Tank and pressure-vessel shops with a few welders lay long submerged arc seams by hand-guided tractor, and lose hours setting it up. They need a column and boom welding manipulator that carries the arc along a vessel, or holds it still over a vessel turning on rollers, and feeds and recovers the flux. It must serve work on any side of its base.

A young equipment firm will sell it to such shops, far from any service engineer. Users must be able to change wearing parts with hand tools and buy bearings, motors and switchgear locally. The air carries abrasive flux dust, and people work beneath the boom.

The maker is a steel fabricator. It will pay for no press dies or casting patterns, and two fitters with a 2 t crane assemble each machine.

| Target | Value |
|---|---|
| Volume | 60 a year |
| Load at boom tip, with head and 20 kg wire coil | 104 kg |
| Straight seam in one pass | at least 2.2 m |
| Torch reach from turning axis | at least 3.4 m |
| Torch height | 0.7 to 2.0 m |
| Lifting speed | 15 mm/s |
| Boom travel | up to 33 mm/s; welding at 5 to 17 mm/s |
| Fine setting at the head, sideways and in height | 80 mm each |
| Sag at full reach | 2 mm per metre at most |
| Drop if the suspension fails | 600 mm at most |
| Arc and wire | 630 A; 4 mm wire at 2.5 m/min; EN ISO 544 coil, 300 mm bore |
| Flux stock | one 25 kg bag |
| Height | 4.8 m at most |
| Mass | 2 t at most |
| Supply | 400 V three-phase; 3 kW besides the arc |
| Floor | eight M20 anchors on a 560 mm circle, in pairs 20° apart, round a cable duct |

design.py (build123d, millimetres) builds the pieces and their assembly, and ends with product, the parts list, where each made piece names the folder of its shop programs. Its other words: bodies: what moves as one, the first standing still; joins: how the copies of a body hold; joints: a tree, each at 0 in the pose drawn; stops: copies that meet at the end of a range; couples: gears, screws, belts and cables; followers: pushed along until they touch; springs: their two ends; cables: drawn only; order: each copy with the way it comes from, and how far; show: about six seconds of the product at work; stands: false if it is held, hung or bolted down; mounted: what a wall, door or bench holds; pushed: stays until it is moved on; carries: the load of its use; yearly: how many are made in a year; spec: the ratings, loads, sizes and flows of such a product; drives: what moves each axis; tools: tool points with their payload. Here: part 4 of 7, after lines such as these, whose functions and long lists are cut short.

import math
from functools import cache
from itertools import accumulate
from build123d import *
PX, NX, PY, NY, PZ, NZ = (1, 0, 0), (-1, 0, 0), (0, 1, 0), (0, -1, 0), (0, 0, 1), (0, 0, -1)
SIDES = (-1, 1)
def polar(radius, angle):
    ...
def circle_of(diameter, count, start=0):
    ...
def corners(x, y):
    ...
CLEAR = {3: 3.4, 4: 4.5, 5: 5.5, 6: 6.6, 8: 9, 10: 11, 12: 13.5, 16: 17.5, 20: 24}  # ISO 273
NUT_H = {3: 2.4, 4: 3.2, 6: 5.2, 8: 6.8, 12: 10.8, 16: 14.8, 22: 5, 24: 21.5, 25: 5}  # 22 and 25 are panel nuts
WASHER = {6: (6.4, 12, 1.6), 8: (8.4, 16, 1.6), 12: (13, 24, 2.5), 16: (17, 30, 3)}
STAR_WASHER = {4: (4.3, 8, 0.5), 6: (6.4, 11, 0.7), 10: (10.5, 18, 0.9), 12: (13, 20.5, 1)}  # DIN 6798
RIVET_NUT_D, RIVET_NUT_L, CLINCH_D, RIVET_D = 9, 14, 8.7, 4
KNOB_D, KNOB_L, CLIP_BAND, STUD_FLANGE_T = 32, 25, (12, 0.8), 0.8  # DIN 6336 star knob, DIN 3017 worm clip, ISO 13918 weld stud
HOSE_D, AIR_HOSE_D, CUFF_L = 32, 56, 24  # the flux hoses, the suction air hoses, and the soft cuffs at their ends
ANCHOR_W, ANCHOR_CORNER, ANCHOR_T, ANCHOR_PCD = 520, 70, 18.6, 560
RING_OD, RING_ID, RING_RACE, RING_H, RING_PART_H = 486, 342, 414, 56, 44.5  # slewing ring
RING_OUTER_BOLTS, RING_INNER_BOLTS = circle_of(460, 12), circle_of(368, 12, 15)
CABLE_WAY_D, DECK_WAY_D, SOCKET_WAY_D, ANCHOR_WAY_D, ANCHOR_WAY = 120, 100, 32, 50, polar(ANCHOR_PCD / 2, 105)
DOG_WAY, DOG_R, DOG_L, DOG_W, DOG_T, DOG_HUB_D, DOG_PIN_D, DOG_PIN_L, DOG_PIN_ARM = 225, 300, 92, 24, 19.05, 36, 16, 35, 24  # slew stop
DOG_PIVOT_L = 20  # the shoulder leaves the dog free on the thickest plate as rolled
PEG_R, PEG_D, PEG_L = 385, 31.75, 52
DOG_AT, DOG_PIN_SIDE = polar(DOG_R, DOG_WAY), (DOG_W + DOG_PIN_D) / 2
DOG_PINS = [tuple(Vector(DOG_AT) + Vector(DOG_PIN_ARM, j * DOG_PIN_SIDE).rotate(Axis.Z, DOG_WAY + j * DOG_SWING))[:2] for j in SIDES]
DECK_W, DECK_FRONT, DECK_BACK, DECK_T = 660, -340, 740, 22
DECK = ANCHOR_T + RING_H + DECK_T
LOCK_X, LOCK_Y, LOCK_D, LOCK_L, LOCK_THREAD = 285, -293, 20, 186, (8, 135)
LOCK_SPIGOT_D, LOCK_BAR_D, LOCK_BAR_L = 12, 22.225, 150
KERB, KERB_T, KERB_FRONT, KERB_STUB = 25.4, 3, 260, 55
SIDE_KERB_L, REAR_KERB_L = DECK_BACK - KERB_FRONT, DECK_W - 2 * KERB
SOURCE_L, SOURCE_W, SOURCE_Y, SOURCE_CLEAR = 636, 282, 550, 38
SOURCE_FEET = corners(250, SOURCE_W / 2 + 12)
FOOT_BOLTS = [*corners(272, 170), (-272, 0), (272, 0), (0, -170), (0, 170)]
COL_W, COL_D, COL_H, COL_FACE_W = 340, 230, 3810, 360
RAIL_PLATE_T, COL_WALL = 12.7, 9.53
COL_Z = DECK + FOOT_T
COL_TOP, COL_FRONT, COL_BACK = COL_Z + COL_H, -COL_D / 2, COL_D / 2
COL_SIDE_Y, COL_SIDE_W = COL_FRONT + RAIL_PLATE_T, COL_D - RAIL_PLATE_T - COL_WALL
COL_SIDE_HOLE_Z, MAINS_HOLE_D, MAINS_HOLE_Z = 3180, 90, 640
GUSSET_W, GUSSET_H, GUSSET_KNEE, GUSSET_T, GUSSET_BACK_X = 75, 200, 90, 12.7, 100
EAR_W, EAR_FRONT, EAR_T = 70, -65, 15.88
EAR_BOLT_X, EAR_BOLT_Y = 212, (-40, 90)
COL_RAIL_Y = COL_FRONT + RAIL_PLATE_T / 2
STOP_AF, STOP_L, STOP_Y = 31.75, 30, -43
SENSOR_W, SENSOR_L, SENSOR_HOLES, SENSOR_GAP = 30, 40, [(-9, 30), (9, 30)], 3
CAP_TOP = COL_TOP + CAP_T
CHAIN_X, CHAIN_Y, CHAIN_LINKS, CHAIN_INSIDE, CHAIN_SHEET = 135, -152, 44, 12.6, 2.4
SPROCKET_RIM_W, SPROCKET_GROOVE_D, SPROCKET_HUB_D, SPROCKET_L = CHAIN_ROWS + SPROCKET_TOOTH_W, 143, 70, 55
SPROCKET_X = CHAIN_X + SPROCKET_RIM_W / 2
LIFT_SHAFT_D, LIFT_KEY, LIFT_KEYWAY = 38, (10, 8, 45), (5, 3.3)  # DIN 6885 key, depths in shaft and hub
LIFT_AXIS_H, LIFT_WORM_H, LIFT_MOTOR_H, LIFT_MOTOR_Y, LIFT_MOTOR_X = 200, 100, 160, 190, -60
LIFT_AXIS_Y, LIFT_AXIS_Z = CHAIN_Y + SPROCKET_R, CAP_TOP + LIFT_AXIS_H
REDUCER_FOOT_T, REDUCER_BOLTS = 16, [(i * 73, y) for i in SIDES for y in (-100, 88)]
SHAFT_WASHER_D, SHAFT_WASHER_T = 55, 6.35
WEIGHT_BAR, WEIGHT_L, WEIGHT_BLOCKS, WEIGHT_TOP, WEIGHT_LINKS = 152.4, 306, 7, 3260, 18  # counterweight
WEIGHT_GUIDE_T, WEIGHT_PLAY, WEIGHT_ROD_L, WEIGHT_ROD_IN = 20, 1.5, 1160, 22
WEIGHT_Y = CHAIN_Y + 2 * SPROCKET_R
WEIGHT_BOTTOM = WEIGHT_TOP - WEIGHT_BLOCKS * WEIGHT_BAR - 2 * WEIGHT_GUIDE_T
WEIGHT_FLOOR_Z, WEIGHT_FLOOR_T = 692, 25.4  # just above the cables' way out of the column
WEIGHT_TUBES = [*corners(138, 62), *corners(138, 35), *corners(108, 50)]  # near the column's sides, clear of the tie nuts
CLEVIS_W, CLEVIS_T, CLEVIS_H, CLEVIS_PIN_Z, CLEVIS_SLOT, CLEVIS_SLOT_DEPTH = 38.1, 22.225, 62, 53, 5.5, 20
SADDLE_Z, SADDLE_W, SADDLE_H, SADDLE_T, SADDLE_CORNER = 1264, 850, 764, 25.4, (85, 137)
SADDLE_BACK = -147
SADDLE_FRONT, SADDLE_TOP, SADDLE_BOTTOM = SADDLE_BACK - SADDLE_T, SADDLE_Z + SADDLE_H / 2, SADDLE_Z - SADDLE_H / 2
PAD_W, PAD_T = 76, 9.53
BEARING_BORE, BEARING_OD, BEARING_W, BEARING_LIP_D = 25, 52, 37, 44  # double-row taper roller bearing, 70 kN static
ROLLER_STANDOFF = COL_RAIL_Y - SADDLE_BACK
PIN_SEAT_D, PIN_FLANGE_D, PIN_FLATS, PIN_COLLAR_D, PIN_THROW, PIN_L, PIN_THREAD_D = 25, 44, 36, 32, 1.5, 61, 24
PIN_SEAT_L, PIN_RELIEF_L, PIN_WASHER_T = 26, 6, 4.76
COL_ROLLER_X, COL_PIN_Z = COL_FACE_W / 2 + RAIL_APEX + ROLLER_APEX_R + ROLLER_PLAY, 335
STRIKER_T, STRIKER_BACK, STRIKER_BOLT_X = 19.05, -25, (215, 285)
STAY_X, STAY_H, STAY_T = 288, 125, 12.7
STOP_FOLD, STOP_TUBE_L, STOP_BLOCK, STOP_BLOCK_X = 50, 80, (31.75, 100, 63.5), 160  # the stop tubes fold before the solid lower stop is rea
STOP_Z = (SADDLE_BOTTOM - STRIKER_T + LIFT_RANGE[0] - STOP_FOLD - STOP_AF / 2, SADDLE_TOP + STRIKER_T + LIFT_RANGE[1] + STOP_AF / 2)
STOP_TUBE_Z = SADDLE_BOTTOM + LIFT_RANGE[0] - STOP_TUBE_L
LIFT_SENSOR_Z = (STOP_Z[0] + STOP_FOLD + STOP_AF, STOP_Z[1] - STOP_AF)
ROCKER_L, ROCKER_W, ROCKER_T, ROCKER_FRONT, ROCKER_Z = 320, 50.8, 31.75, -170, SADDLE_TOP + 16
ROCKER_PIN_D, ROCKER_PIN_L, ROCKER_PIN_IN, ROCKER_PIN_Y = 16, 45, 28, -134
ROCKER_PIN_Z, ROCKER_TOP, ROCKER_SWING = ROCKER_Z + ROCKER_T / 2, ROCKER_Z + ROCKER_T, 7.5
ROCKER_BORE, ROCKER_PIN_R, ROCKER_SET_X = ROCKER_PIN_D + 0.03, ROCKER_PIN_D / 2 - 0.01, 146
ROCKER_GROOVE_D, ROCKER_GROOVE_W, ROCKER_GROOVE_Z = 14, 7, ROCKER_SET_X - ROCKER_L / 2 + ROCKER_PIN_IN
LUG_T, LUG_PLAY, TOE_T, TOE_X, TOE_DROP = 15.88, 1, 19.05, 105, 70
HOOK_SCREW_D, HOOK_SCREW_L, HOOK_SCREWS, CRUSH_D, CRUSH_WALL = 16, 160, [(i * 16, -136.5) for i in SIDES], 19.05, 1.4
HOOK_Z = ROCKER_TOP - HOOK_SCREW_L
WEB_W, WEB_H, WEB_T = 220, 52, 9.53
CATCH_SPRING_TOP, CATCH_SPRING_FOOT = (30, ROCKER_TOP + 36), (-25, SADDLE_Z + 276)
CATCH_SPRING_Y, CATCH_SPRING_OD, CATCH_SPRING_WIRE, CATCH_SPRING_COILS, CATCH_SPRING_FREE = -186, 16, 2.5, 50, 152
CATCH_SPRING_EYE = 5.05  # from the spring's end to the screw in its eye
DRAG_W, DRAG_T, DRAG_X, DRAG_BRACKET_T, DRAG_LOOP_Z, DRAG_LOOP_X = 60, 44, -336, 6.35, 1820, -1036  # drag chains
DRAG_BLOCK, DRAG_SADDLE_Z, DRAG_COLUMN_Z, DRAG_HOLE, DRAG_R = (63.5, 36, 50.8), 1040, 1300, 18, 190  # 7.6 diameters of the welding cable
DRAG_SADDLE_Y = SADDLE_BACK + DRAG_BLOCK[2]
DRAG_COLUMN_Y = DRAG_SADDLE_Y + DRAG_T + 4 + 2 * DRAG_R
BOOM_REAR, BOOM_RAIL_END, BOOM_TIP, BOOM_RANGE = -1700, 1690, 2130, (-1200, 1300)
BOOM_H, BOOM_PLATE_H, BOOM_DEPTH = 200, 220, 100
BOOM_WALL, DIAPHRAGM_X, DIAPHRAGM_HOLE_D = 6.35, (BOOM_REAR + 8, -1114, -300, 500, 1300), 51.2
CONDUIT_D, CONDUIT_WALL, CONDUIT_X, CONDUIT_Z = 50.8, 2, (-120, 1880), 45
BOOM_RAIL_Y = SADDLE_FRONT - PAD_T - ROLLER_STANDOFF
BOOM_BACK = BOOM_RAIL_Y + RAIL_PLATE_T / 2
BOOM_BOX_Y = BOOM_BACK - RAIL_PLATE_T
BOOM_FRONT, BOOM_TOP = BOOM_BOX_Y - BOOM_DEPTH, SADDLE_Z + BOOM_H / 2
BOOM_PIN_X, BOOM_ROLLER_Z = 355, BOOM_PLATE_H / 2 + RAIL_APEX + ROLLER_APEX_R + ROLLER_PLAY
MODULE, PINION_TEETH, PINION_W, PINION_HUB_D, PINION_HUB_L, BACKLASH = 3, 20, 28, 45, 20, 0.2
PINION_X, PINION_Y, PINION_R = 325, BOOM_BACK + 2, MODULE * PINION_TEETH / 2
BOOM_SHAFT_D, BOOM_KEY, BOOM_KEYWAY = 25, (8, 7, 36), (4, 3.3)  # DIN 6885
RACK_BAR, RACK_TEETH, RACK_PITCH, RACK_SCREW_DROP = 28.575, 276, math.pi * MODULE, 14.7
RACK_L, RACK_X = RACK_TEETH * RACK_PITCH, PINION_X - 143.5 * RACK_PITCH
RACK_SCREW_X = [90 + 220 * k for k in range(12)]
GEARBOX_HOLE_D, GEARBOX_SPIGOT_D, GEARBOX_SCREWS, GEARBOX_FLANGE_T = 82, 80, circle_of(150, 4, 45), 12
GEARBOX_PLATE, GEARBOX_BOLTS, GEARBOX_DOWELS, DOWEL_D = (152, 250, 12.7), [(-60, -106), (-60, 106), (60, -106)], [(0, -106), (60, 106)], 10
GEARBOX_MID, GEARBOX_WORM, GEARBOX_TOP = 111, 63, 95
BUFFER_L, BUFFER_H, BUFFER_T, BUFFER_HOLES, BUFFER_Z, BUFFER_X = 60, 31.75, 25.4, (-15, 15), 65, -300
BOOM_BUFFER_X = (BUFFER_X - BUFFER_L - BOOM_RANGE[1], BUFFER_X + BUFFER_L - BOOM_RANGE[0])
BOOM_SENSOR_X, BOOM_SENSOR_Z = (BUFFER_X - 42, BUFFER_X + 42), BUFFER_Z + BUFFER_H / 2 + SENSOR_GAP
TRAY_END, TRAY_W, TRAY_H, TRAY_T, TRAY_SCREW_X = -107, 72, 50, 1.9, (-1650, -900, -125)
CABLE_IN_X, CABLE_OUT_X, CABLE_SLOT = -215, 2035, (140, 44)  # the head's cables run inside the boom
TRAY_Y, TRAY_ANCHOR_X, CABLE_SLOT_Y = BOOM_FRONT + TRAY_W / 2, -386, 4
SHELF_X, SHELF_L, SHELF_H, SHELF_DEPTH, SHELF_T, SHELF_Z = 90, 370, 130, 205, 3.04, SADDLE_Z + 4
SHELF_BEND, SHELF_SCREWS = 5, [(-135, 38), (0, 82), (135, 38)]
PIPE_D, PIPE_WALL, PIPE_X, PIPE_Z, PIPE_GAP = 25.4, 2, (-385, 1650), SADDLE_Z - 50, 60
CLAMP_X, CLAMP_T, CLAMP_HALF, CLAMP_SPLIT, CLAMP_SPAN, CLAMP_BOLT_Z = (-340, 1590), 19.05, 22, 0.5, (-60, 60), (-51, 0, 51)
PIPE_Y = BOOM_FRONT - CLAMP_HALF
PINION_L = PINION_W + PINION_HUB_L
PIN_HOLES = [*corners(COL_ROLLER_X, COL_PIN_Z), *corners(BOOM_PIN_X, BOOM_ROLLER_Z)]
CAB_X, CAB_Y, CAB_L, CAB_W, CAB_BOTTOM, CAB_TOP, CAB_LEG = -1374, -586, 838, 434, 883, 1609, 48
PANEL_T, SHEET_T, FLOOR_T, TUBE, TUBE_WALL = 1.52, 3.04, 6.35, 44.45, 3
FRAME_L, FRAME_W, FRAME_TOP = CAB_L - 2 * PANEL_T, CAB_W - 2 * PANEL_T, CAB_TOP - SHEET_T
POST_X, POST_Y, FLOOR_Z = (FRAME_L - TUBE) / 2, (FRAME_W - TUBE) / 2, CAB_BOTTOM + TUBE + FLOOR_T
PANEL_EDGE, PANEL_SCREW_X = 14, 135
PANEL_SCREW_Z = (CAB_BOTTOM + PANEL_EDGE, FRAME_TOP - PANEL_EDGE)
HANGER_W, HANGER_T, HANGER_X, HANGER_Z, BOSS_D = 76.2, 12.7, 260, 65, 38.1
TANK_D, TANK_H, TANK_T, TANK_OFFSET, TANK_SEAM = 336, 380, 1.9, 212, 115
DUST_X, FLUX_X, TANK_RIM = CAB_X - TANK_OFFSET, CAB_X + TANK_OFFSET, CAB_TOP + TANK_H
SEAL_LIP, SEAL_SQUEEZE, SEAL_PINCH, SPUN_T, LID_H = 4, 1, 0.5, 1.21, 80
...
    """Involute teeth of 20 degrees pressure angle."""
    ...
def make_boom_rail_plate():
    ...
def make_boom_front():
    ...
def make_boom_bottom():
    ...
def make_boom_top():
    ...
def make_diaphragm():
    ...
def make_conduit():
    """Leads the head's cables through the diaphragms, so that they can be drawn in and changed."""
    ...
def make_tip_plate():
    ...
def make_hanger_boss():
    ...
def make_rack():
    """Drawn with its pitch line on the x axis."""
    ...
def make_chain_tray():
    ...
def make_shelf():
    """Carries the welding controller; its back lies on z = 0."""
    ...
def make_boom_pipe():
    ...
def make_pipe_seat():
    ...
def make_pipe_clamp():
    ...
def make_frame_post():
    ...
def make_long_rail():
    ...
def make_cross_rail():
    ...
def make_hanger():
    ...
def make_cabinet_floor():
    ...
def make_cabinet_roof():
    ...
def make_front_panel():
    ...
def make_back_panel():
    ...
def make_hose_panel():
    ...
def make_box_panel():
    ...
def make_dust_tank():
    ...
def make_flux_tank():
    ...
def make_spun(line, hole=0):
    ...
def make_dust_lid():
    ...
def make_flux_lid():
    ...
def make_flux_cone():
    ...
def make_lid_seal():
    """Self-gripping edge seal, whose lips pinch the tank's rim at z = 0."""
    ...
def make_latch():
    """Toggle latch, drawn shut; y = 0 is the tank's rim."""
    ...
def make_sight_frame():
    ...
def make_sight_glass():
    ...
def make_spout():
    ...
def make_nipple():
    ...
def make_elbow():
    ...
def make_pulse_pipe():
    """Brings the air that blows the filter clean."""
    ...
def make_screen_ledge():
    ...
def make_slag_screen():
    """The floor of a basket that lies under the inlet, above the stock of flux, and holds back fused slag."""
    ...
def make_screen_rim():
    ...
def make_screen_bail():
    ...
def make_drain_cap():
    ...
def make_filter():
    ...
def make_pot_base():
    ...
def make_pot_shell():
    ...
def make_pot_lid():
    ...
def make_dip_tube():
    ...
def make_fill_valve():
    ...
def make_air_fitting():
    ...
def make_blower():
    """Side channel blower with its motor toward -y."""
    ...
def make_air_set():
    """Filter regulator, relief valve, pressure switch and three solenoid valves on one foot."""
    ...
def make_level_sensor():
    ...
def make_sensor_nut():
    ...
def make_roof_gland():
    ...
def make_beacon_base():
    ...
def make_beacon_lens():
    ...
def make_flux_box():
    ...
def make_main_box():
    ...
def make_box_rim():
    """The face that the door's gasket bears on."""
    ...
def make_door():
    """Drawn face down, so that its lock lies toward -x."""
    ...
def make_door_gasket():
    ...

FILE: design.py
def make_hopper():
    with BuildPart() as p:
        add(make_spun(HOPPER_LINE, HOPPER_BORE))
        for (angle, z), d in ((HOPPER_INLET, HOPPER_INLET_D), (HOPPER_LEVEL, LEVEL_D + 0.5)):
            bore(d, HOPPER_D, (0, 0, z), way=(*polar(1, angle), 0))
    return p.part


def make_hopper_flange():
    with BuildPart() as p:
        rod(HOPPER_FLANGE_D, HOPPER_FLANGE_T)
        holes(HOPPER_D)
        holes(5, *HOPPER_SCREWS)
    return p.part


def make_hopper_filter():
    """Needle felt: the conveying air leaves through it, and grain and dust stay behind."""
    with BuildPart() as p:
        rod(HOPPER_FLANGE_D, FELT_T)
        holes(CLEAR[5], *HOPPER_SCREWS)
    return p.part


def make_hopper_lid():
    d, pitch = HOPPER_VENT
    with BuildPart() as p:
        rod(HOPPER_FLANGE_D, TANK_T)
        holes(d, (0, 0), *[spot for ring in range(1, 5) for spot in circle_of(2 * ring * pitch, 6 * ring)])
        holes(CLEAR[5], *HOPPER_SCREWS)
    return p.part


def make_hopper_spout():
    with BuildPart() as p:
        shaft(HOPPER_SPOUT_OUTLINE)
        holes(HOPPER_BORE)
    return p.part


def make_flux_valve():
    with BuildPart() as p:
        hexagon(32, -16, 16)
        shaft([(DROP_D / 2, -VALVE_L), (DROP_D / 2, -44), (16, -40), (16, -16)])
        rod(10, 14, (0, -14, -28), way=NY)
        block(-6, 6, -25, -28, -80, -22)
        bore(HOPPER_SPOUT_D, VALVE_IN, way=NZ)
        bore(HOPPER_BORE, VALVE_L, way=NZ)
    return p.part


# ================================================================ wire reel
def make_reel_foot():
    with BuildPart() as p:
        block(-REEL_FOOT_L / 2, REEL_FOOT_L / 2, BOOM_FRONT - REEL_FOOT_Y, REEL_POST_Y + 8 - REEL_FOOT_Y, 0, REEL_FOOT_T)
        holes(CLEAR[6], *REEL_FOOT_SCREWS)
    return p.part


def make_reel_post():
    """Drawn about the reel's axis."""
    x, z = REEL_FOOT_X - REEL_X, REEL_FOOT_TOP - REEL_Z
    with BuildPart() as p:
        sheet([(x - 36, z), (x + 36, z), (26, 10), (12, 26), (-16, 26), (-28, 8)], REEL_POST_T)
        holes(16.2)
    return p.part


def make_reel_spindle():
    with BuildPart() as p:
        shaft(SPINDLE_OUTLINE)
    return p.part


def make_reel_hub():
    """Acetal: the reel's bearing, and the insulation of the live coil."""
    with BuildPart() as p:
        shaft(HUB_OUTLINE)
        holes(SPINDLE_D)
        blind_thread(6, 15, *[(x, y, HUB_SPIGOT_L) for x, y in HUB_SCREWS])
    return p.part


def make_spider():
    with BuildPart() as p:
        with BuildSketch():
            Circle(42)
            with PolarLocations(HOOP_R / 2, SPOKES, 30):
                Rectangle(HOOP_R, SPOKE_W)
            Circle(HOOP_R - HOOP_D / 2, mode=Mode.INTERSECT)
        extrude(amount=SPIDER_T)
        holes(HUB_SPIGOT_D)
        holes(CLEAR[6], *REEL_PINS, *HUB_SCREWS)
    return p.part


def make_hoop():
    with BuildPart() as p:
        Torus(HOOP_R, HOOP_D / 2)
    return p.part


def make_reel_pin():
    with BuildPart() as p:
        shaft(REEL_PIN_OUTLINE)
        blind_thread(6, 12, (0, 0, REEL_W), way=NZ)
    return p.part


def make_coil():
    """Coppered welding wire, level wound."""
    with BuildPart() as p:
        rod(COIL_OD, COIL_W)
        fillet(p.edges().filter_by(GeomType.CIRCLE), 2 * WIRE_D)
        holes(COIL_ID)
    return p.part


# ================================================================ places
COL_SIDE_X = COL_W / 2
DOG = at(*DOG_AT, ANCHOR_T) * Rot(Z=DOG_WAY)
SADDLE = at(0, SADDLE_BACK, SADDLE_Z, NY)  # x and y lie in the plate's back face

PIN_PLACES = [*[at(i * COL_ROLLER_X, SADDLE_BACK, SADDLE_Z + j * COL_PIN_Z, PY, (0, 0, -j)) for i, j in corners(1, 1)],
              *[at(i * BOOM_PIN_X, SADDLE_FRONT - PAD_T, SADDLE_Z + j * BOOM_ROLLER_Z, NY, (-i, 0, 0)) for i, j in corners(1, 1)]]
ROLLER_PLACES = [place * Pos(PIN_THROW, 0, ROLLER_STANDOFF) for place in PIN_PLACES]
STRIKER_PLACES = [at(z=SADDLE_BOTTOM, up=NZ, along=NX), at(z=SADDLE_BOTTOM - STRIKER_T), at(z=SADDLE_TOP + STRIKER_T, up=NZ, along=NX), at(z=SADDLE_TOP)]
STRIKER_BOLT_Y, DRAG_ARM_TOP = SADDLE_BACK - SADDLE_T / 2, SADDLE_TOP + STRIKER_T + DRAG_BRACKET_T
SENSOR_PLACES = [*[at(COL_SIDE_X, STRIKER_BACK + SENSOR_GAP, z, PX, NZ) for z in LIFT_SENSOR_Z], *[SADDLE * Pos(x, BOOM_SENSOR_Z, SADDLE_T) for x in BOOM_SENSOR_X]]
BUFFER_PLACES = [SADDLE * Pos(BUFFER_X, BUFFER_Z, SADDLE_T), *[at(x, BOOM_BACK, SADDLE_Z + BUFFER_Z, PY) for x in BOOM_BUFFER_X]]
DRAG_END_PLACES = [at(DRAG_X, DRAG_COLUMN_Y, DRAG_COLUMN_Z, NY), at(DRAG_X, DRAG_SADDLE_Y, DRAG_SADDLE_Z, PY, NX),
                   at(DRAG_X, TRAY_Y, DRAG_ARM_TOP, PZ, PY), at(TRAY_ANCHOR_X, TRAY_Y, BOOM_TOP + TRAY_T, PZ, PY)]
SPROCKET_PLACES = [at(i * SPROCKET_X, LIFT_AXIS_Y, LIFT_AXIS_Z, (-i, 0, 0), PZ) for i in SIDES]
WEIGHT_LEVELS = [WEIGHT_BOTTOM + k * WEIGHT_BAR + WEIGHT_GUIDE_T * ((k > 0) + (k == WEIGHT_BLOCKS - 1)) for k in range(WEIGHT_BLOCKS)]
ANCHOR_PLACES = [at(i * CHAIN_X, y, z) for y, z in ((WEIGHT_Y, WEIGHT_TOP), (CHAIN_Y, ROCKER_TOP)) for i in SIDES]
GEARBOX = at(PINION_X, SADDLE_BACK + GEARBOX_PLATE[2], SADDLE_Z, NY)
LIFT_MOTOR, BOOM_MOTOR = at(LIFT_MOTOR_X, LIFT_AXIS_Y + LIFT_MOTOR_Y, CAP_TOP + LIFT_MOTOR_H, NX), GEARBOX * at(GEARBOX_WORM, GEARBOX_TOP, -GEARBOX_MID, PY, NZ)
PINION = at(PINION_X, PINION_Y, SADDLE_Z, PY, NZ)
IN_BOOM = (BOOM_BOX_Y - (BOOM_DEPTH - BOOM_WALL) / 2, SADDLE_Z + CONDUIT_Z)
RACK = at(RACK_X, BOOM_BACK + RACK_BAR / 2, SADDLE_Z - PINION_R)
CATCH_SPRING_WAY = Vector(CATCH_SPRING_TOP[0] - CATCH_SPRING_FOOT[0], 0, CATCH_SPRING_TOP[1] - CATCH_SPRING_FOOT[1]).normalized()
CATCH_SPRING_START = Vector(CATCH_SPRING_FOOT[0], CATCH_SPRING_Y, CATCH_SPRING_FOOT[1]) - CATCH_SPRING_WAY * CATCH_SPRING_EYE
POST_PLACES = [at(CAB_X + i * POST_X, CAB_Y + j * POST_Y, CAB_BOTTOM - CAB_LEG, PZ, (i, 0, 0) if i == j else (0, j, 0)) for i, j in corners(1, 1)]
RAIL_LEVELS = ((-1, CAB_BOTTOM + TUBE / 2), (1, FRAME_TOP - TUBE / 2))
LONG_RAIL_PLACES = [at(CAB_X - j * k * (FRAME_L / 2 - TUBE), CAB_Y + j * POST_Y, z, (j * k, 0, 0), (0, j, 0)) for k, z in RAIL_LEVELS for j in SIDES]
CROSS_RAIL_PLACES = [at(CAB_X + i * POST_X, CAB_Y + i * k * (FRAME_W / 2 - TUBE), z, (0, -i * k, 0), (i, 0, 0)) for k, z in RAIL_LEVELS for i in SIDES]
PANEL_SCREW_PLACES = [*[at(CAB_X + i * x, CAB_Y + j * CAB_W / 2, z, (0, j, 0)) for j in SIDES for i in SIDES for x in (POST_X, PANEL_SCREW_X) for z in PANEL_SCREW_Z],
                      *[at(CAB_X + i * CAB_L / 2, CAB_Y + y, z, (i, 0, 0)) for i in SIDES for y in (-POST_Y, 0, POST_Y) for z in PANEL_SCREW_Z]]
HANGER_POINTS = [(CAB_X + x, SADDLE_Z + z) for x, z in corners(HANGER_X, HANGER_Z)]
LATCH_PLACES = [on_tank(x, a, TANK_RIM) for x, angles in ((DUST_X, DUST_LATCHES), (FLUX_X, FLUX_LATCHES)) for a in angles]
LID_TOP = TANK_RIM + SEAL_LIP - SEAL_SQUEEZE + LID_H
SIGHT = on_tank(FLUX_X, -90, CAB_TOP + SIGHT_Z)
HOPPER = at(*HOPPER_AT, HOPPER_Z)
HOPPER_TOP = HOPPER * Pos(0, 0, HOPPER_H + HOPPER_FLANGE_T)
LEVEL, HOPPER_SENSOR = on_tank(FLUX_X, LEVEL_AT[0], CAB_TOP + LEVEL_AT[1]), on_hopper(*HOPPER_LEVEL)
SCREEN = at(FLUX_X, CAB_Y, CAB_TOP + SCREEN_Z, PZ, PY)
DRAIN_X, DRAIN_TOP = DUST_X + DRAIN_R, FLOOR_Z + 20
ROOF_GLAND = at(*(Vector(FLUX_X, CAB_Y, CAB_TOP) + polar(LEVEL_LEAD_R, LEVEL_AT[0])))
CONE_Z = FRAME_TOP - CONE_H
NIPPLE_PLACES = [on_tank(FLUX_X, 0, CAB_TOP + INLET_Z, -6), on_hopper(*HOPPER_INLET)]
CLIP_PLACES = [*[at(x - i * CUFF_L / 2, PIPE_Y, PIPE_Z + j * PIPE_GAP / 2, (i, 0, 0), NY) for i, x in zip(SIDES, PIPE_X) for j in SIDES],
               *[place * at(z=NIPPLE_L - CUFF_L / 2, along=NX) for place in NIPPLE_PLACES]]
DUST_STUB = on_tank(DUST_X, DUST_INLET[0], CAB_TOP + DUST_INLET[1], -8)
PULSE = at(*(Vector(DUST_X, CAB_Y, CAB_TOP + PULSE_Z - PULSE_DROP) + polar(PULSE_REACH, PULSE_WAY)), PZ, (*polar(1, PULSE_WAY), 0))
ELBOW = at(FLUX_X, CAB_Y, LID_TOP + SPUN_T, PZ, (*polar(1, ELBOW_WAY), 0))
MAIN_BOX, FLUX_BOX = at(0, COL_BACK, MAIN_BOX_Z, PY, NX), at(CAB_X - CAB_L / 2, FLUX_BOX_Y, FLUX_BOX_Z, NX, NY)
BOXES = (MAIN_BOX, FLUX_BOX)
DIN_PLACES = [box * Pos(0, y, PLATE_TOP) for box in BOXES for y in DIN_RAILS]
GAUGE_PLACES = [FLUX_BOX * at(BOX_W / 2, y, GAUGE_DEPTH, PX, NZ) for y in GAUGES]
LAMP_PLACES = [FLUX_BOX * at(BOX_W / 2, LAMP_Y, z, PX) for z in LAMP_DEPTHS]
CONTROL_PLACES = [MAIN_BOX * at(BOX_W / 2, y, LAMP_DEPTHS[-1], PX) for y in MAIN_CONTROLS]
GLAND_PLACES = [*[MAIN_BOX * at(x, -BOX_H / 2, z, NY) for x, z in MAIN_GLANDS], *[at(CAB_X + CAB_L / 2, SERVICE_Y, z, PX) for z in SERVICE_Z]]
HINGE_PLACES = [box * at(HINGE_X, j * HINGE_Y, HINGE_Z, PY) for box in BOXES for j in SIDES]
DOOR_LOCKS = [box * Pos(*LOCK_AT, DOOR_FACE) for box in BOXES]
WELD_STUD_PLACES = [box * place for place in (Pos(*BOX_EARTH_AT, PANEL_T), at(*DOOR_EARTH_AT, DOOR_FACE - PANEL_T, NZ)) for box in BOXES]
EARTH_PLACES = [*[box * Pos(*EARTH_AT, PLATE_TOP) for box in BOXES], *[place * Pos(0, 0, STUD_FLANGE_T) * Rot(Z=turn) for place, turn in zip(WELD_STUD_PLACES, (180, 180, 0, 0))]]
PENDANT = MAIN_BOX * at(BOX_W / 2, -110, 85, PX, NZ)
CROSS_SLIDE, HEIGHT_SLIDE = at(CROSS_X, HEAD_Y, SADDLE_Z, PX, PY), at(CROSS_X + SLIDE_H, HEAD_Y, SADDLE_Z, PX, PZ)
SLIDES = (CROSS_SLIDE, HEIGHT_SLIDE)
SLIDE_AXES = [slide * at(0, 0, SLIDE_AXIS_H, PX, PY) for slide in SLIDES]  # z along the lead screw, y away from the base
FEED = at(0, FEED_FRONT, 0, NY)  # x and y are the product's x and z, on the feed plate's face
FEED_HUB, FEED_MOTOR = FEED * Pos(FEED_ROLL_X, FEED_ROLL_Z, FEED_HUB_GAP) * Rot(Z=180), FEED * Pos(FEED_ROLL_X, FEED_ROLL_Z, -FEED_T - MOTOR_PAD[2])
JACK = at(FEED_X[1], FEED_FRONT + FEED_T, SET_ROLL[1], PX, NY)
CARRIED_ROLLS = [FEED * Pos(x, z, LEVER_T) for x, z in (SET_ROLL, LEVER_ROLL)]
PIVOT = at(PIVOT_X, PIVOT_Y, ARM_Z + ARM_T)
HOLDER = at(WIRE_X, WIRE_Y, FEED_Z[0])
HOLDER_FRONT, BAR_Y = FEED_FRONT - HOLDER_T, FEED_FRONT - BAR_W / 2
BAR_SCREW_PLACES = [at(x, FEED_FRONT - BAR_W, z, NY) for z in (BAR_Z, HOPPER_BAR_Z) for x in BAR_SCREW_X]
REEL = at(REEL_X, REEL_BACK, REEL_Z, NY)
SPINDLE = at(REEL_X, REEL_POST_Y - REEL_POST_T, REEL_Z, NY)
INSERT_PLACES = [at(x, FEED_FRONT - BAR_W, z, NY) for x, z in ((SUCTION_X, BAR_Z), (DROP_X, BAR_Z), (DROP_X, HOPPER_BAR_Z))]
# The seats of screws that clamp too little metal to stay tight without a lock washer
SOURCE_SEATS = [at(x, SOURCE_Y + y, DECK + 4) for x, y in SOURCE_FEET]
PIN_SEATS = [place * Pos(0, 0, BEARING_W / 2 + PIN_WASHER_T) for place in ROLLER_PLACES]
TRAY_SEATS = [at(x, TRAY_Y, BOOM_TOP + TRAY_T) for x in TRAY_SCREW_X]
SHELF_SEATS = [at(SHELF_X + x, BOOM_FRONT - SHELF_T, SHELF_Z + z, NY) for x, z in SHELF_SCREWS]
AIR_SET_SEATS = [at(AIR_SET_AT[0] + x, AIR_SET_AT[1] + y, FLOOR_Z + 4) for x, y in AIR_SET_SCREWS]
RAIL_SEATS = [place * Pos(i * DIN_SCREW_X, 0, 1) for place in DIN_PLACES for i in SIDES]
REEL_SEATS = [REEL * Pos(x, y, REEL_W + SPIDER_T) for x, y in REEL_PINS]
LUG_SEAT, CLIP_SEAT = at(WIRE_X + HOLDER_LUG[0], HOLDER_FRONT - PALM_T, FEED_Z[0] + HOLDER_LUG[1], NY), at(CLIP_X, FEED_FRONT - BAR_W - CLIP_T, BAR_Z, NY)


def on_rails(spots):
    return [DIN_PLACES[rail] * Pos(x, 0) for rail, x in spots]


def on_lock_washers(d, seats):
    return [seat * Pos(0, 0, STAR_WASHER[d][2]) for seat in seats]


def copies(piece, places):
    return [place * piece for place in places]


if __name__ == "__main__":
    assembly = Compound(children=[
        # base and platform
        at() * make_anchor_flange(),  # Anchor flange-1
        at(z=ANCHOR_T) * make_slewing_ring_outer(),  # Slewing ring outer-1
        at(z=ANCHOR_T) * make_slewing_ring_inner(),  # Slewing ring inner-1
        *copies(make_ring(*WASHER[12]), [at(x, y, ANCHOR_T + RING_PART_H) for x, y in RING_OUTER_BOLTS]),  # Ring washer
        *copies(make_hex_bolt(12, 60), [at(x, y, ANCHOR_T + RING_PART_H + WASHER[12][2]) for x, y in RING_OUTER_BOLTS]),  # Ring bolt
        DOG * make_stop_dog(),  # Stop dog-1
        DOG * make_shoulder_screw(DOG_PIN_D, DOG_PIVOT_L),  # Dog pivot-1
        *copies(make_pin(DOG_PIN_D, DOG_PIN_L), [at(x, y, 1) for x, y in DOG_PINS]),  # Dog pin
        at(z=DECK - DECK_T) * make_platform(),  # Platform-1
        at(*polar(PEG_R, DOG_WAY + 180), DECK - DECK_T, NZ) * make_slew_peg(),  # Slew peg-1
        at(z=DECK - DECK_T) * make_grommet(DECK_WAY_D, DECK_WAY_D, DECK_T),  # Platform grommet-1
        *copies(make_sunk_screw(12, 45), [at(x, y, DECK) for x, y in RING_INNER_BOLTS]),  # Platform screw
        *copies(make_lock_screw(), [at(i * LOCK_X, LOCK_Y) for i in SIDES]),  # Lock screw
        *copies(make_lock_bar(), [at(i * LOCK_X, LOCK_Y, LOCK_L + LOCK_BAR_D / 2, way, PZ) for i, way in zip(SIDES, (PY, PX))]),  # Lock bar
        *copies(make_kerb(SIDE_KERB_L), [at(-DECK_W / 2, DECK_BACK, DECK, NY), at(DECK_W / 2, KERB_FRONT, DECK, PY, NX)]),  # Side kerb
        at(KERB - DECK_W / 2, DECK_BACK, DECK, PX, PZ) * make_kerb(REAR_KERB_L),  # Rear kerb-1
        *copies(make_kerb(KERB_STUB), [at(x, KERB_FRONT, DECK, PX) for x in (KERB - DECK_W / 2, DECK_W / 2 - KERB - KERB_STUB)]),  # Front kerb
        at(0, SOURCE_Y, DECK) * make_power_source(),  # Power source-1
        at(0, SOURCE_Y, DECK) * make_power_source_cover(),  # Power source cover-1
        *copies(make_ring(*STAR_WASHER[10]), SOURCE_SEATS),  # Source lock washer
        *copies(make_hex_bolt(10, 20), on_lock_washers(10, SOURCE_SEATS)),  # Source bolt
        # column
        at(z=DECK) * make_column_foot(),  # Column foot-1
        *copies(make_hex_bolt(16, 40), [at(x, y, COL_Z) for x, y in FOOT_BOLTS]),  # Foot bolt
        at(0, COL_SIDE_Y, COL_Z, NY) * make_column_front(),  # Column front-1
        at(-COL_SIDE_X, 0, COL_Z, PX) * make_column_left(),  # Column left side-1
        at(COL_SIDE_X - COL_WALL, 0, COL_Z, PX) * make_column_right(),  # Column right side-1
        at(0, COL_BACK, COL_Z, NY) * make_column_back(),  # Column back-1
        *copies(make_rail(COL_H), [at(i * COL_FACE_W / 2, COL_RAIL_Y, COL_Z, (0, i, 0), PZ) for i in SIDES]),  # Column rail
        *copies(make_gusset(), [*[at(i * COL_SIDE_X, i * GUSSET_T / 2, COL_Z, (0, -i, 0), (i, 0, 0)) for i in SIDES], *[at(i * GUSSET_BACK_X - GUSSET_T / 2, COL_BACK, COL_Z, PX) for i in SIDES]]),  # Gusset
        *copies(make_column_ear(), [at(-COL_SIDE_X, 0, COL_TOP, NZ, NX), at(COL_SIDE_X, 0, COL_TOP - EAR_T)]),  # Column ear
        *copies(make_lift_stop(), [at(-COL_SIDE_X, STOP_Y, z, NX) for z in STOP_Z]),  # Lift stop
        *copies(make_stop_block(), [at(i * STOP_BLOCK_X, COL_FRONT, STOP_TUBE_Z - STOP_BLOCK[1] / 2, NY) for i in SIDES]),  # Stop block
        *copies(make_stop_tube(), [*[at(i * STOP_BLOCK_X, STRIKER_BOLT_Y, STOP_TUBE_Z) for i in SIDES], *[at(x, WEIGHT_Y + y, WEIGHT_BOTTOM - STOP_TUBE_L) for x, y in WEIGHT_TUBES]]),  # Stop tube
        at(0, COL_SIDE_Y + COL_SIDE_W / 2, WEIGHT_FLOOR_Z) * make_weight_floor(),  # Weight floor-1
        at(z=DRAG_COLUMN_Z - DRAG_BLOCK[1] / 2 - COL_WALL) * make_drag_bracket(),  # Drag chain bracket-1
        *copies(make_sensor(), SENSOR_PLACES),  # Limit switch
        *copies(make_cap_screw(4, 35), [place * Pos(x, y, SENSOR_W) for place in SENSOR_PLACES for x, y in SENSOR_HOLES]),  # Switch screw
        *copies(make_drag_end(), DRAG_END_PLACES),  # Drag chain end
        *copies(make_sunk_screw(4, 10), [place * Pos(i * DRAG_HOLE, 0, 3) for place in DRAG_END_PLACES for i in SIDES]),  # Drag end screw
        at(0, COL_BACK, MAINS_HOLE_Z, NY) * make_grommet(MAINS_HOLE_D, MAINS_HOLE_D, COL_WALL),  # Column grommet-1
        # lift drive and counterweight
        at(z=COL_TOP) * make_drive_plate(),  # Drive plate-1
        *copies(make_hex_bolt(12, 50), [at(i * EAR_BOLT_X, y, CAP_TOP) for i in SIDES for y in EAR_BOLT_Y]),  # Drive plate bolt
        *copies(make_nut(12), [at(i * EAR_BOLT_X, y, COL_TOP - EAR_T, NZ) for i in SIDES for y in EAR_BOLT_Y]),  # Drive plate nut
        at(0, LIFT_AXIS_Y, CAP_TOP) * make_lift_reducer(),  # Lift reducer-1
        LIFT_MOTOR * make_motor(True),  # Lift motor-1
        at(0, LIFT_AXIS_Y, LIFT_AXIS_Z, PX, PZ) * make_lift_shaft(),  # Lift shaft-1
        *copies(make_ring(*STAR_WASHER[12]), [at(x, LIFT_AXIS_Y + y, CAP_TOP + REDUCER_FOOT_T) for x, y in REDUCER_BOLTS]),  # Reducer lock washer
        *copies(make_hex_bolt(12, 30), [at(x, LIFT_AXIS_Y + y, CAP_TOP + REDUCER_FOOT_T + STAR_WASHER[12][2]) for x, y in REDUCER_BOLTS]),  # Reducer bolt
        *copies(make_key(LIFT_KEY), [place * at(LIFT_SHAFT_D / 2 - LIFT_KEYWAY[0], 0, SPROCKET_L / 2, PX, PZ) for place in SPROCKET_PLACES]),  # Sprocket key
        *copies(make_sprocket(), SPROCKET_PLACES),  # Sprocket
        *copies(make_shaft_washer(), [place * at(up=NZ) for place in SPROCKET_PLACES]),  # Shaft washer
        *copies(make_ring(*STAR_WASHER[12]), [place * at(z=-SHAFT_WASHER_T, up=NZ) for place in SPROCKET_PLACES]),  # Shaft lock washer
        *copies(make_hex_bolt(12, 30), [place * at(z=-SHAFT_WASHER_T - STAR_WASHER[12][2], up=NZ) for place in SPROCKET_PLACES]),  # Shaft bolt
        *copies(make_weight_block(), [at(0, WEIGHT_Y, z) for z in WEIGHT_LEVELS]),  # Weight block
        *copies(make_weight_guide(), [at(0, WEIGHT_Y, WEIGHT_LEVELS[k] - WEIGHT_GUIDE_T) for k in (1, -1)]),  # Weight guide
        *copies(make_stud(12, WEIGHT_ROD_L), [at(i * CHAIN_X, WEIGHT_Y, WEIGHT_TOP + WEIGHT_ROD_IN) for i in SIDES]),  # Tie rod
        *copies(make_ring(*WASHER[12]), [at(i * CHAIN_X, WEIGHT_Y, WEIGHT_BOTTOM, NZ) for i in SIDES]),  # Tie washer
        *copies(make_nut(12), [at(i * CHAIN_X, WEIGHT_Y, WEIGHT_BOTTOM - WASHER[12][2] - k * NUT_H[12], NZ) for k in range(2) for i in SIDES]),  # Tie nut
        *copies(make_chain_anchor(), ANCHOR_PLACES),  # Chain anchor
        *copies(make_lift_chain(WEIGHT_LINKS), [place * Pos(0, 0, CLEVIS_PIN_Z) for place in ANCHOR_PLACES[:2]]),  # Weight chain
        *copies(make_lift_chain(CHAIN_LINKS), [place * Pos(0, 0, CLEVIS_PIN_Z) for place in ANCHOR_PLACES[2:]]),  # Lift chain
        # saddle
        SADDLE * make_saddle_plate(),  # Saddle plate-1
        *copies(make_roller_pad(), [SADDLE * Pos(x, z, SADDLE_T) for x, z in PIN_HOLES]),  # Roller pad
        *copies(make_drag_block(), [place * Pos(0, 0, -DRAG_BLOCK[2]) for place in DRAG_END_PLACES[1::-1]]),  # Drag chain block
        *copies(make_roller_pin(), PIN_PLACES),  # Roller pin
        *copies(make_nut(PIN_THREAD_D), [place * at(z=-SADDLE_T - PAD_T, up=NZ) for place in PIN_PLACES]),  # Pin nut
        *copies(make_guide_roller(), ROLLER_PLACES),  # Guide roller
        *copies(make_bearing_ring(BEARING_BORE, 0), ROLLER_PLACES),  # Bearing inner ring
        *copies(make_bearing_ring(BEARING_OD, 0.1), ROLLER_PLACES),  # Bearing outer ring
        *copies(make_circlip(), [place * Pos(0, 0, BEARING_W / 2) for place in ROLLER_PLACES]),  # Circlip
        *copies(make_pin_washer(), [place * Pos(0, 0, BEARING_W / 2) for place in ROLLER_PLACES]),  # Pin washer
        *copies(make_ring(*STAR_WASHER[10]), PIN_SEATS),  # Pin lock washer
        *copies(make_hex_bolt(10, 20), on_lock_washers(10, PIN_SEATS)),  # Pin bolt
        *copies(make_striker(), STRIKER_PLACES),  # Striker
        *copies(make_striker_stay(), [at(-STAY_X - STAY_T, SADDLE_BACK, SADDLE_BOTTOM, PX), at(-STAY_X, SADDLE_BACK, SADDLE_TOP, NX)]),  # Striker stay
        at(z=SADDLE_TOP + STRIKER_T) * make_drag_arm(),  # Drag chain arm-1

        *copies(make_hex_bolt(10, 40), [at(i * x, STRIKER_BOLT_Y, z, way) for i, z, way in ((-1, SADDLE_BOTTOM - STRIKER_T, NZ), (1, SADDLE_BOTTOM - STRIKER_T, NZ), (-1, DRAG_ARM_TOP, PZ), (1, SADDLE_TOP + STRIKER_T, PZ)) for x in STRIKER_BOLT_X]),  # Striker bolt
        *copies(make_rocker_lug(), [at(i * (ROCKER_L / 2 + LUG_PLAY + LUG_T / 2) - LUG_T / 2, ROCKER_PIN_Y, ROCKER_PIN_Z, PX) for i in SIDES]),  # Rocker lug
        at(z=ROCKER_Z) * make_rocker_beam(),  # Rocker beam-1
        *copies(make_rocker_toe(), [at(i * TOE_X - TOE_T / 2, ROCKER_PIN_Y, ROCKER_PIN_Z, PX) for i in SIDES]),  # Rocker toe
        at(z=HOOK_Z) * make_catch_hook(),  # Catch hook-1
        *copies(make_crush_tube(), [at(x, y, HOOK_Z) for x, y in HOOK_SCREWS]),  # Crush tube
        *copies(make_shoulder_screw(HOOK_SCREW_D, HOOK_SCREW_L), [at(x, y, HOOK_Z) for x, y in HOOK_SCREWS]),  # Hook screw
        at(0, ROCKER_FRONT, ROCKER_PIN_Z, NY) * make_hex_bolt(12, 20),  # Rocker bolt-1
        at(0, ROCKER_FRONT + WEB_T, ROCKER_TOP, NY) * make_rocker_web(),  # Rocker web-1
        *copies(make_rocker_pin(), [at(i * (ROCKER_L / 2 - ROCKER_PIN_IN), ROCKER_PIN_Y, ROCKER_PIN_Z, (i, 0, 0)) for i in SIDES]),  # Rocker pin
        *copies(make_stud(6, 8), [at(i * ROCKER_SET_X, ROCKER_PIN_Y, ROCKER_PIN_Z + ROCKER_GROOVE_D / 2 + 8) for i in SIDES]),  # Rocker set screw
        *copies(make_ring(*STAR_WASHER[12]), [at(i * CHAIN_X, CHAIN_Y, ROCKER_Z, NZ) for i in SIDES]),  # Anchor lock washer
        *copies(make_hex_bolt(12, 55), [at(i * CHAIN_X, CHAIN_Y, ROCKER_Z - STAR_WASHER[12][2], NZ) for i in SIDES]),  # Anchor bolt
        *copies(make_cap_screw(8, 35), [at(x, CATCH_SPRING_Y - 9, z, NY) for x, z in (CATCH_SPRING_FOOT, CATCH_SPRING_TOP)]),  # Spring screw
        *copies(make_thin_nut(8), [at(x, y, z, NY) for (x, z), y in ((CATCH_SPRING_FOOT, SADDLE_FRONT), (CATCH_SPRING_TOP, ROCKER_FRONT))]),  # Spring nut
        at(*CATCH_SPRING_START, tuple(CATCH_SPRING_WAY), tuple(CATCH_SPRING_WAY.cross(Vector(PY)))) * make_catch_spring(),  # Catch spring-1
        *copies(make_buffer(), BUFFER_PLACES),  # Buffer
        *copies(make_sunk_screw(10, 40), [place * Pos(x, 0, BUFFER_T) for place in BUFFER_PLACES for x in BUFFER_HOLES]),  # Buffer screw
        GEARBOX * make_boom_gearbox(),  # Boom gearbox-1
        BOOM_MOTOR * make_motor(False),  # Boom motor-1
        GEARBOX * Rot(Z=-90) * make_boom_shaft(),  # Boom shaft-1
        GEARBOX * make_gearbox_plate(),  # Gearbox plate-1
        *copies(make_sunk_screw(10, 25), [GEARBOX * Pos(x, y, GEARBOX_PLATE[2]) for x, y in GEARBOX_SCREWS]),  # Gearbox screw
        *copies(make_pin(DOWEL_D, 30), [GEARBOX * Pos(x, y, 1) for x, y in GEARBOX_DOWELS]),  # Gearbox dowel
        *copies(make_ring(*STAR_WASHER[10]), [GEARBOX * at(x, y, 0, NZ) for x, y in GEARBOX_BOLTS]),  # Gearbox lock washer
        *copies(make_hex_bolt(10, 30), [GEARBOX * at(x, y, -STAR_WASHER[10][2], NZ) for x, y in GEARBOX_BOLTS]),  # Gearbox bolt
        PINION * at(BOOM_SHAFT_D / 2 - BOOM_KEYWAY[0], 0, PINION_L / 2, PX, PZ) * make_key(BOOM_KEY),  # Pinion key-1
        PINION * make_pinion(),  # Pinion-1
        PINION * at(0, BOOM_SHAFT_D / 2 + 10, PINION_W + PINION_HUB_L / 2, PY) * make_stud(6, 10),  # Pinion set screw-1
        # boom
        at(0, BOOM_BACK, SADDLE_Z, NY) * make_boom_rail_plate(),  # Boom rail plate-1
        *copies(make_rail(BOOM_RAIL_END - BOOM_REAR), [at(BOOM_REAR, BOOM_RAIL_Y, SADDLE_Z + j * BOOM_PLATE_H / 2, (0, -j, 0)) for j in SIDES]),  # Boom rail
        at(z=BOOM_TOP - BOOM_H) * make_boom_bottom(),  # Boom bottom-1
        at(z=BOOM_TOP - BOOM_WALL) * make_boom_top(),  # Boom top-1
        *copies(make_diaphragm(), [at(x, BOOM_BOX_Y - (BOOM_DEPTH - BOOM_WALL) / 2, SADDLE_Z, PX) for x in DIAPHRAGM_X]),  # Diaphragm
        at(CONDUIT_X[0], *IN_BOOM, PX) * make_conduit(),  # Conduit-1
        at(0, BOOM_FRONT + BOOM_WALL, SADDLE_Z, NY) * make_boom_front(),  # Boom front-1
        at(BOOM_TIP, HEAD_Y, SADDLE_Z, PX) * make_tip_plate(),  # Tip plate-1
        *copies(make_hanger_boss(), [at(x, BOOM_FRONT, z, NY) for x, z in HANGER_POINTS]),  # Hanger boss
        RACK * make_rack(),  # Rack-1
        *copies(make_sunk_screw(8, 40), [RACK * at(x, RACK_BAR / 2, -RACK_SCREW_DROP, PY) for x in RACK_SCREW_X]),  # Rack screw
        at(0, TRAY_Y, BOOM_TOP) * make_chain_tray(),  # Chain tray-1
        *copies(make_ring(*STAR_WASHER[6]), TRAY_SEATS),  # Tray lock washer
        *copies(make_pan_screw(6, 10), on_lock_washers(6, TRAY_SEATS)),  # Tray screw
        at(CABLE_IN_X, TRAY_Y + CABLE_SLOT_Y, BOOM_TOP - BOOM_WALL) * make_grommet(*CABLE_SLOT, BOOM_WALL + TRAY_T),  # Inlet grommet-1
        at(CABLE_OUT_X, TRAY_Y + CABLE_SLOT_Y, BOOM_TOP - BOOM_H) * make_grommet(*CABLE_SLOT, BOOM_WALL),  # Outlet grommet-1
        at(SHELF_X, BOOM_FRONT, SHELF_Z, NY) * make_shelf(),  # Shelf-1
        *copies(make_ring(*STAR_WASHER[6]), SHELF_SEATS),  # Shelf lock washer
        *copies(make_cap_screw(6, 10), on_lock_washers(6, SHELF_SEATS)),  # Shelf screw
        *copies(make_boom_pipe(), [at(PIPE_X[0], PIPE_Y, PIPE_Z + j * PIPE_GAP / 2, PX) for j in SIDES]),  # Boom pipe
        *copies(make_pipe_seat(), [at(x - CLAMP_T / 2, PIPE_Y, PIPE_Z, PX) for x in CLAMP_X]),  # Pipe seat
        *copies(make_pipe_clamp(), [at(x + CLAMP_T / 2, PIPE_Y, PIPE_Z, NX, NY) for x in CLAMP_X]),  # Pipe clamp
        *copies(make_cap_screw(6, 40), [at(x, PIPE_Y - CLAMP_HALF, PIPE_Z + z, NY) for x in CLAMP_X for z in CLAMP_BOLT_Z]),  # Clamp screw
        *copies(make_ring(PIPE_D, HOSE_D, CUFF_L), [place * Pos(0, 0, -CUFF_L / 2) for place in CLIP_PLACES]),  # Hose cuff
        *copies(make_hose_clip(HOSE_D), CLIP_PLACES),  # Hose clip
        # flux unit
        *copies(make_frame_post(), POST_PLACES),  # Frame post
        *copies(make_long_rail(), LONG_RAIL_PLACES),  # Long frame rail
        *copies(make_cross_rail(), CROSS_RAIL_PLACES),  # Cross frame rail
        *copies(make_hanger(), [at(CAB_X + i * HANGER_X, CAB_Y + FRAME_W / 2, SADDLE_Z, NY) for i in SIDES]),  # Hanger
        *copies(make_hex_bolt(12, 35), [at(x, CAB_Y + FRAME_W / 2 - HANGER_T, z, NY) for x, z in HANGER_POINTS]),  # Hanger bolt
        at(CAB_X, CAB_Y, FLOOR_Z - FLOOR_T) * make_cabinet_floor(),  # Cabinet floor-1
        at(CAB_X, CAB_Y, FRAME_TOP) * make_cabinet_roof(),  # Cabinet roof-1
        at(CAB_X, CAB_Y - FRAME_W / 2, 0, NY) * make_front_panel(),  # Front panel-1
        at(CAB_X, CAB_Y + CAB_W / 2, 0, NY) * make_back_panel(),  # Back panel-1
        at(CAB_X - CAB_L / 2, CAB_Y, 0, PX) * make_box_panel(),  # Box panel-1
        at(CAB_X + FRAME_L / 2, CAB_Y, 0, PX) * make_hose_panel(),  # Hose panel-1
        *copies(make_ring(6, RIVET_NUT_D, RIVET_NUT_L), [place * at(z=-PANEL_T, up=NZ) for place in PANEL_SCREW_PLACES]),  # Rivet nut
        *copies(make_ring(*STAR_WASHER[6]), PANEL_SCREW_PLACES),  # Panel lock washer
        *copies(make_pan_screw(6, 12), on_lock_washers(6, PANEL_SCREW_PLACES)),  # Panel screw
        at(CAB_X + FRAME_L / 2, SERVICE_Y, FEED_HOSE_Z, PX) * make_grommet(FEED_HOSE_HOLE_D, FEED_HOSE_HOLE_D, PANEL_T),  # Hose grommet-1
        ROOF_GLAND * make_roof_gland(),  # Roof gland-1
        ROOF_GLAND * at(z=-SHEET_T, up=NZ) * make_sensor_nut(),  # Roof gland nut-1
        at(DUST_X, CAB_Y, CAB_TOP) * make_dust_tank(),  # Dust tank-1
        at(FLUX_X, CAB_Y, CAB_TOP) * make_flux_tank(),  # Flux tank-1
        *copies(make_lid_seal(), [at(x, CAB_Y, TANK_RIM) for x in (DUST_X, FLUX_X)]),  # Lid seal
        at(DUST_X, CAB_Y, LID_TOP, NZ) * make_dust_lid(),  # Dust lid-1
        at(FLUX_X, CAB_Y, LID_TOP, NZ) * make_flux_lid(),  # Flux lid-1
        ELBOW * make_elbow(),  # Lid elbow-1
        ELBOW * at(ELBOW_REACH - CUFF_L, 0, ELBOW_RISE, PX) * make_ring(SPOUT_D, AIR_HOSE_D, CUFF_L),  # Elbow cuff-1
        ELBOW * at(ELBOW_REACH - CUFF_L / 2, 0, ELBOW_RISE, PX) * make_hose_clip(AIR_HOSE_D),  # Elbow clip-1
        *copies(make_latch(), LATCH_PLACES),  # Latch
        *copies(make_rivet(), [place * Pos(0, y, 2) for place in LATCH_PLACES for y in LATCH_RIVETS]),  # Latch rivet
        SIGHT * make_sight_frame(),  # Sight frame-1
        SIGHT * make_sight_glass(),  # Sight glass-1
        *copies(make_pan_screw(4, 12), [SIGHT * Pos(0, j * SIGHT_SCREW, 6) for j in SIDES]),  # Sight screw
        *copies(make_nut(4), [SIGHT * at(0, j * SIGHT_SCREW, -TANK_T - 0.05, NZ) for j in SIDES]),  # Sight nut
        *copies(make_level_sensor(), [LEVEL, HOPPER_SENSOR]),  # Level sensor
        *copies(make_sensor_nut(), [LEVEL * at(z=-TANK_T - 0.22, up=NZ), HOPPER_SENSOR * at(z=-SPUN_T - 0.56, up=NZ)]),  # Sensor nut
        at(FLUX_X, CAB_Y, CONE_Z) * make_flux_cone(),  # Flux cone-1
        *copies(make_spout(), [at(FLUX_X, CAB_Y, CONE_Z - SPUN_T, NZ), at(DUST_X, CAB_Y, FRAME_TOP - SPOUT_L / 2), DUST_STUB, *[at(DRAIN_X, CAB_Y, z, NZ) for z in (FRAME_TOP, DRAIN_TOP)]]),  # Spout
        at(DRAIN_X, CAB_Y, DRAIN_TOP - SPOUT_L) * make_drain_cap(),  # Drain cap-1
        *copies(make_nipple(), NIPPLE_PLACES),  # Hose nipple
        PULSE * make_pulse_pipe(),  # Pulse pipe-1
        SCREEN * Pos(0, 0, -SHEET_T) * make_screen_ledge(),  # Screen ledge-1
        SCREEN * make_slag_screen(),  # Slag screen-1
        SCREEN * Pos(0, 0, TANK_T) * make_screen_rim(),  # Screen rim-1
        SCREEN * Pos(0, 0, TANK_T) * make_screen_bail(),  # Screen bail-1
        at(DUST_X, CAB_Y, CAB_TOP) * make_filter(),  # Dust filter-1
        *copies(make_clinch_nut(), [at(DUST_X + x, CAB_Y + y, FRAME_TOP, NZ) for x, y in FILTER_SCREWS]),  # Filter nut
        *copies(make_cap_screw(6, 12), [at(DUST_X + x, CAB_Y + y, CAB_TOP + 4) for x, y in FILTER_SCREWS]),  # Filter screw
        at(FLUX_X, CAB_Y, FLOOR_Z) * make_pot_base(),  # Chamber base-1
        at(FLUX_X, CAB_Y, FLOOR_Z + POT_PLATE_T) * make_pot_shell(),  # Chamber shell-1
        at(FLUX_X, CAB_Y, POT_TOP - POT_LID_T) * make_pot_lid(),  # Chamber lid-1
        at(FLUX_X + DIP_AT[0], CAB_Y + DIP_AT[1], POT_TOP + 40 - DIP_L) * make_dip_tube(),  # Dip tube-1
        at(FLUX_X, CAB_Y, POT_TOP) * make_fill_valve(),  # Fill valve-1
        at(FLUX_X, CAB_Y, POT_TOP + VALVE_GROOVE[1] / 2) * make_o_ring(*VALVE_SEAL),  # Valve seal-1
        *copies(make_cap_screw(6, 16), [at(FLUX_X + x, CAB_Y + y, POT_TOP + 8) for x, y in VALVE_SCREWS]),  # Valve screw
        at(FLUX_X + POT_AIR_AT[0], CAB_Y + POT_AIR_AT[1], POT_TOP) * make_air_fitting(),  # Air fitting-1
        *copies(make_cap_screw(6, 20), [at(FLUX_X + x, CAB_Y + y, FLOOR_Z + POT_PLATE_T) for x, y in POT_BOLTS]),  # Chamber screw
        at(DUST_X, CAB_Y, FLOOR_Z) * make_blower(),  # Blower-1
        *copies(make_ring(*STAR_WASHER[6]), [at(DUST_X + x, CAB_Y + y, FLOOR_Z + 5) for x, y in BLOWER_FEET]),  # Blower lock washer
        *copies(make_cap_screw(6, 12), [at(DUST_X + x, CAB_Y + y, FLOOR_Z + 5 + STAR_WASHER[6][2]) for x, y in BLOWER_FEET]),  # Blower screw
        at(*AIR_SET_AT, FLOOR_Z) * make_air_set(),  # Air set-1
        *copies(make_ring(*STAR_WASHER[6]), AIR_SET_SEATS),  # Air set lock washer
        *copies(make_cap_screw(6, 12), on_lock_washers(6, AIR_SET_SEATS)),  # Air set screw
        at(*BEACON_AT, CAB_TOP) * make_beacon_base(),  # Beacon-1
        at(*BEACON_AT, CAB_TOP) * make_beacon_lens(),  # Beacon lens-1
        # control boxes
        MAIN_BOX * make_main_box(),  # Main box-1
        FLUX_BOX * make_flux_box(),  # Flux box-1
        *copies(make_box_rim(), [box * Pos(0, 0, BOX_DEPTH) for box in BOXES]),  # Box rim
        MAIN_BOX * at(z=DOOR_FACE, up=NZ, along=NX) * make_door(),  # Main door-1
        FLUX_BOX * at(z=DOOR_FACE, up=NZ, along=NX) * make_door(),  # Flux door-1
        *copies(make_door_gasket(), [box * Pos(0, 0, DOOR_FACE - PANEL_T - GASKET_T) for box in BOXES]),  # Door gasket
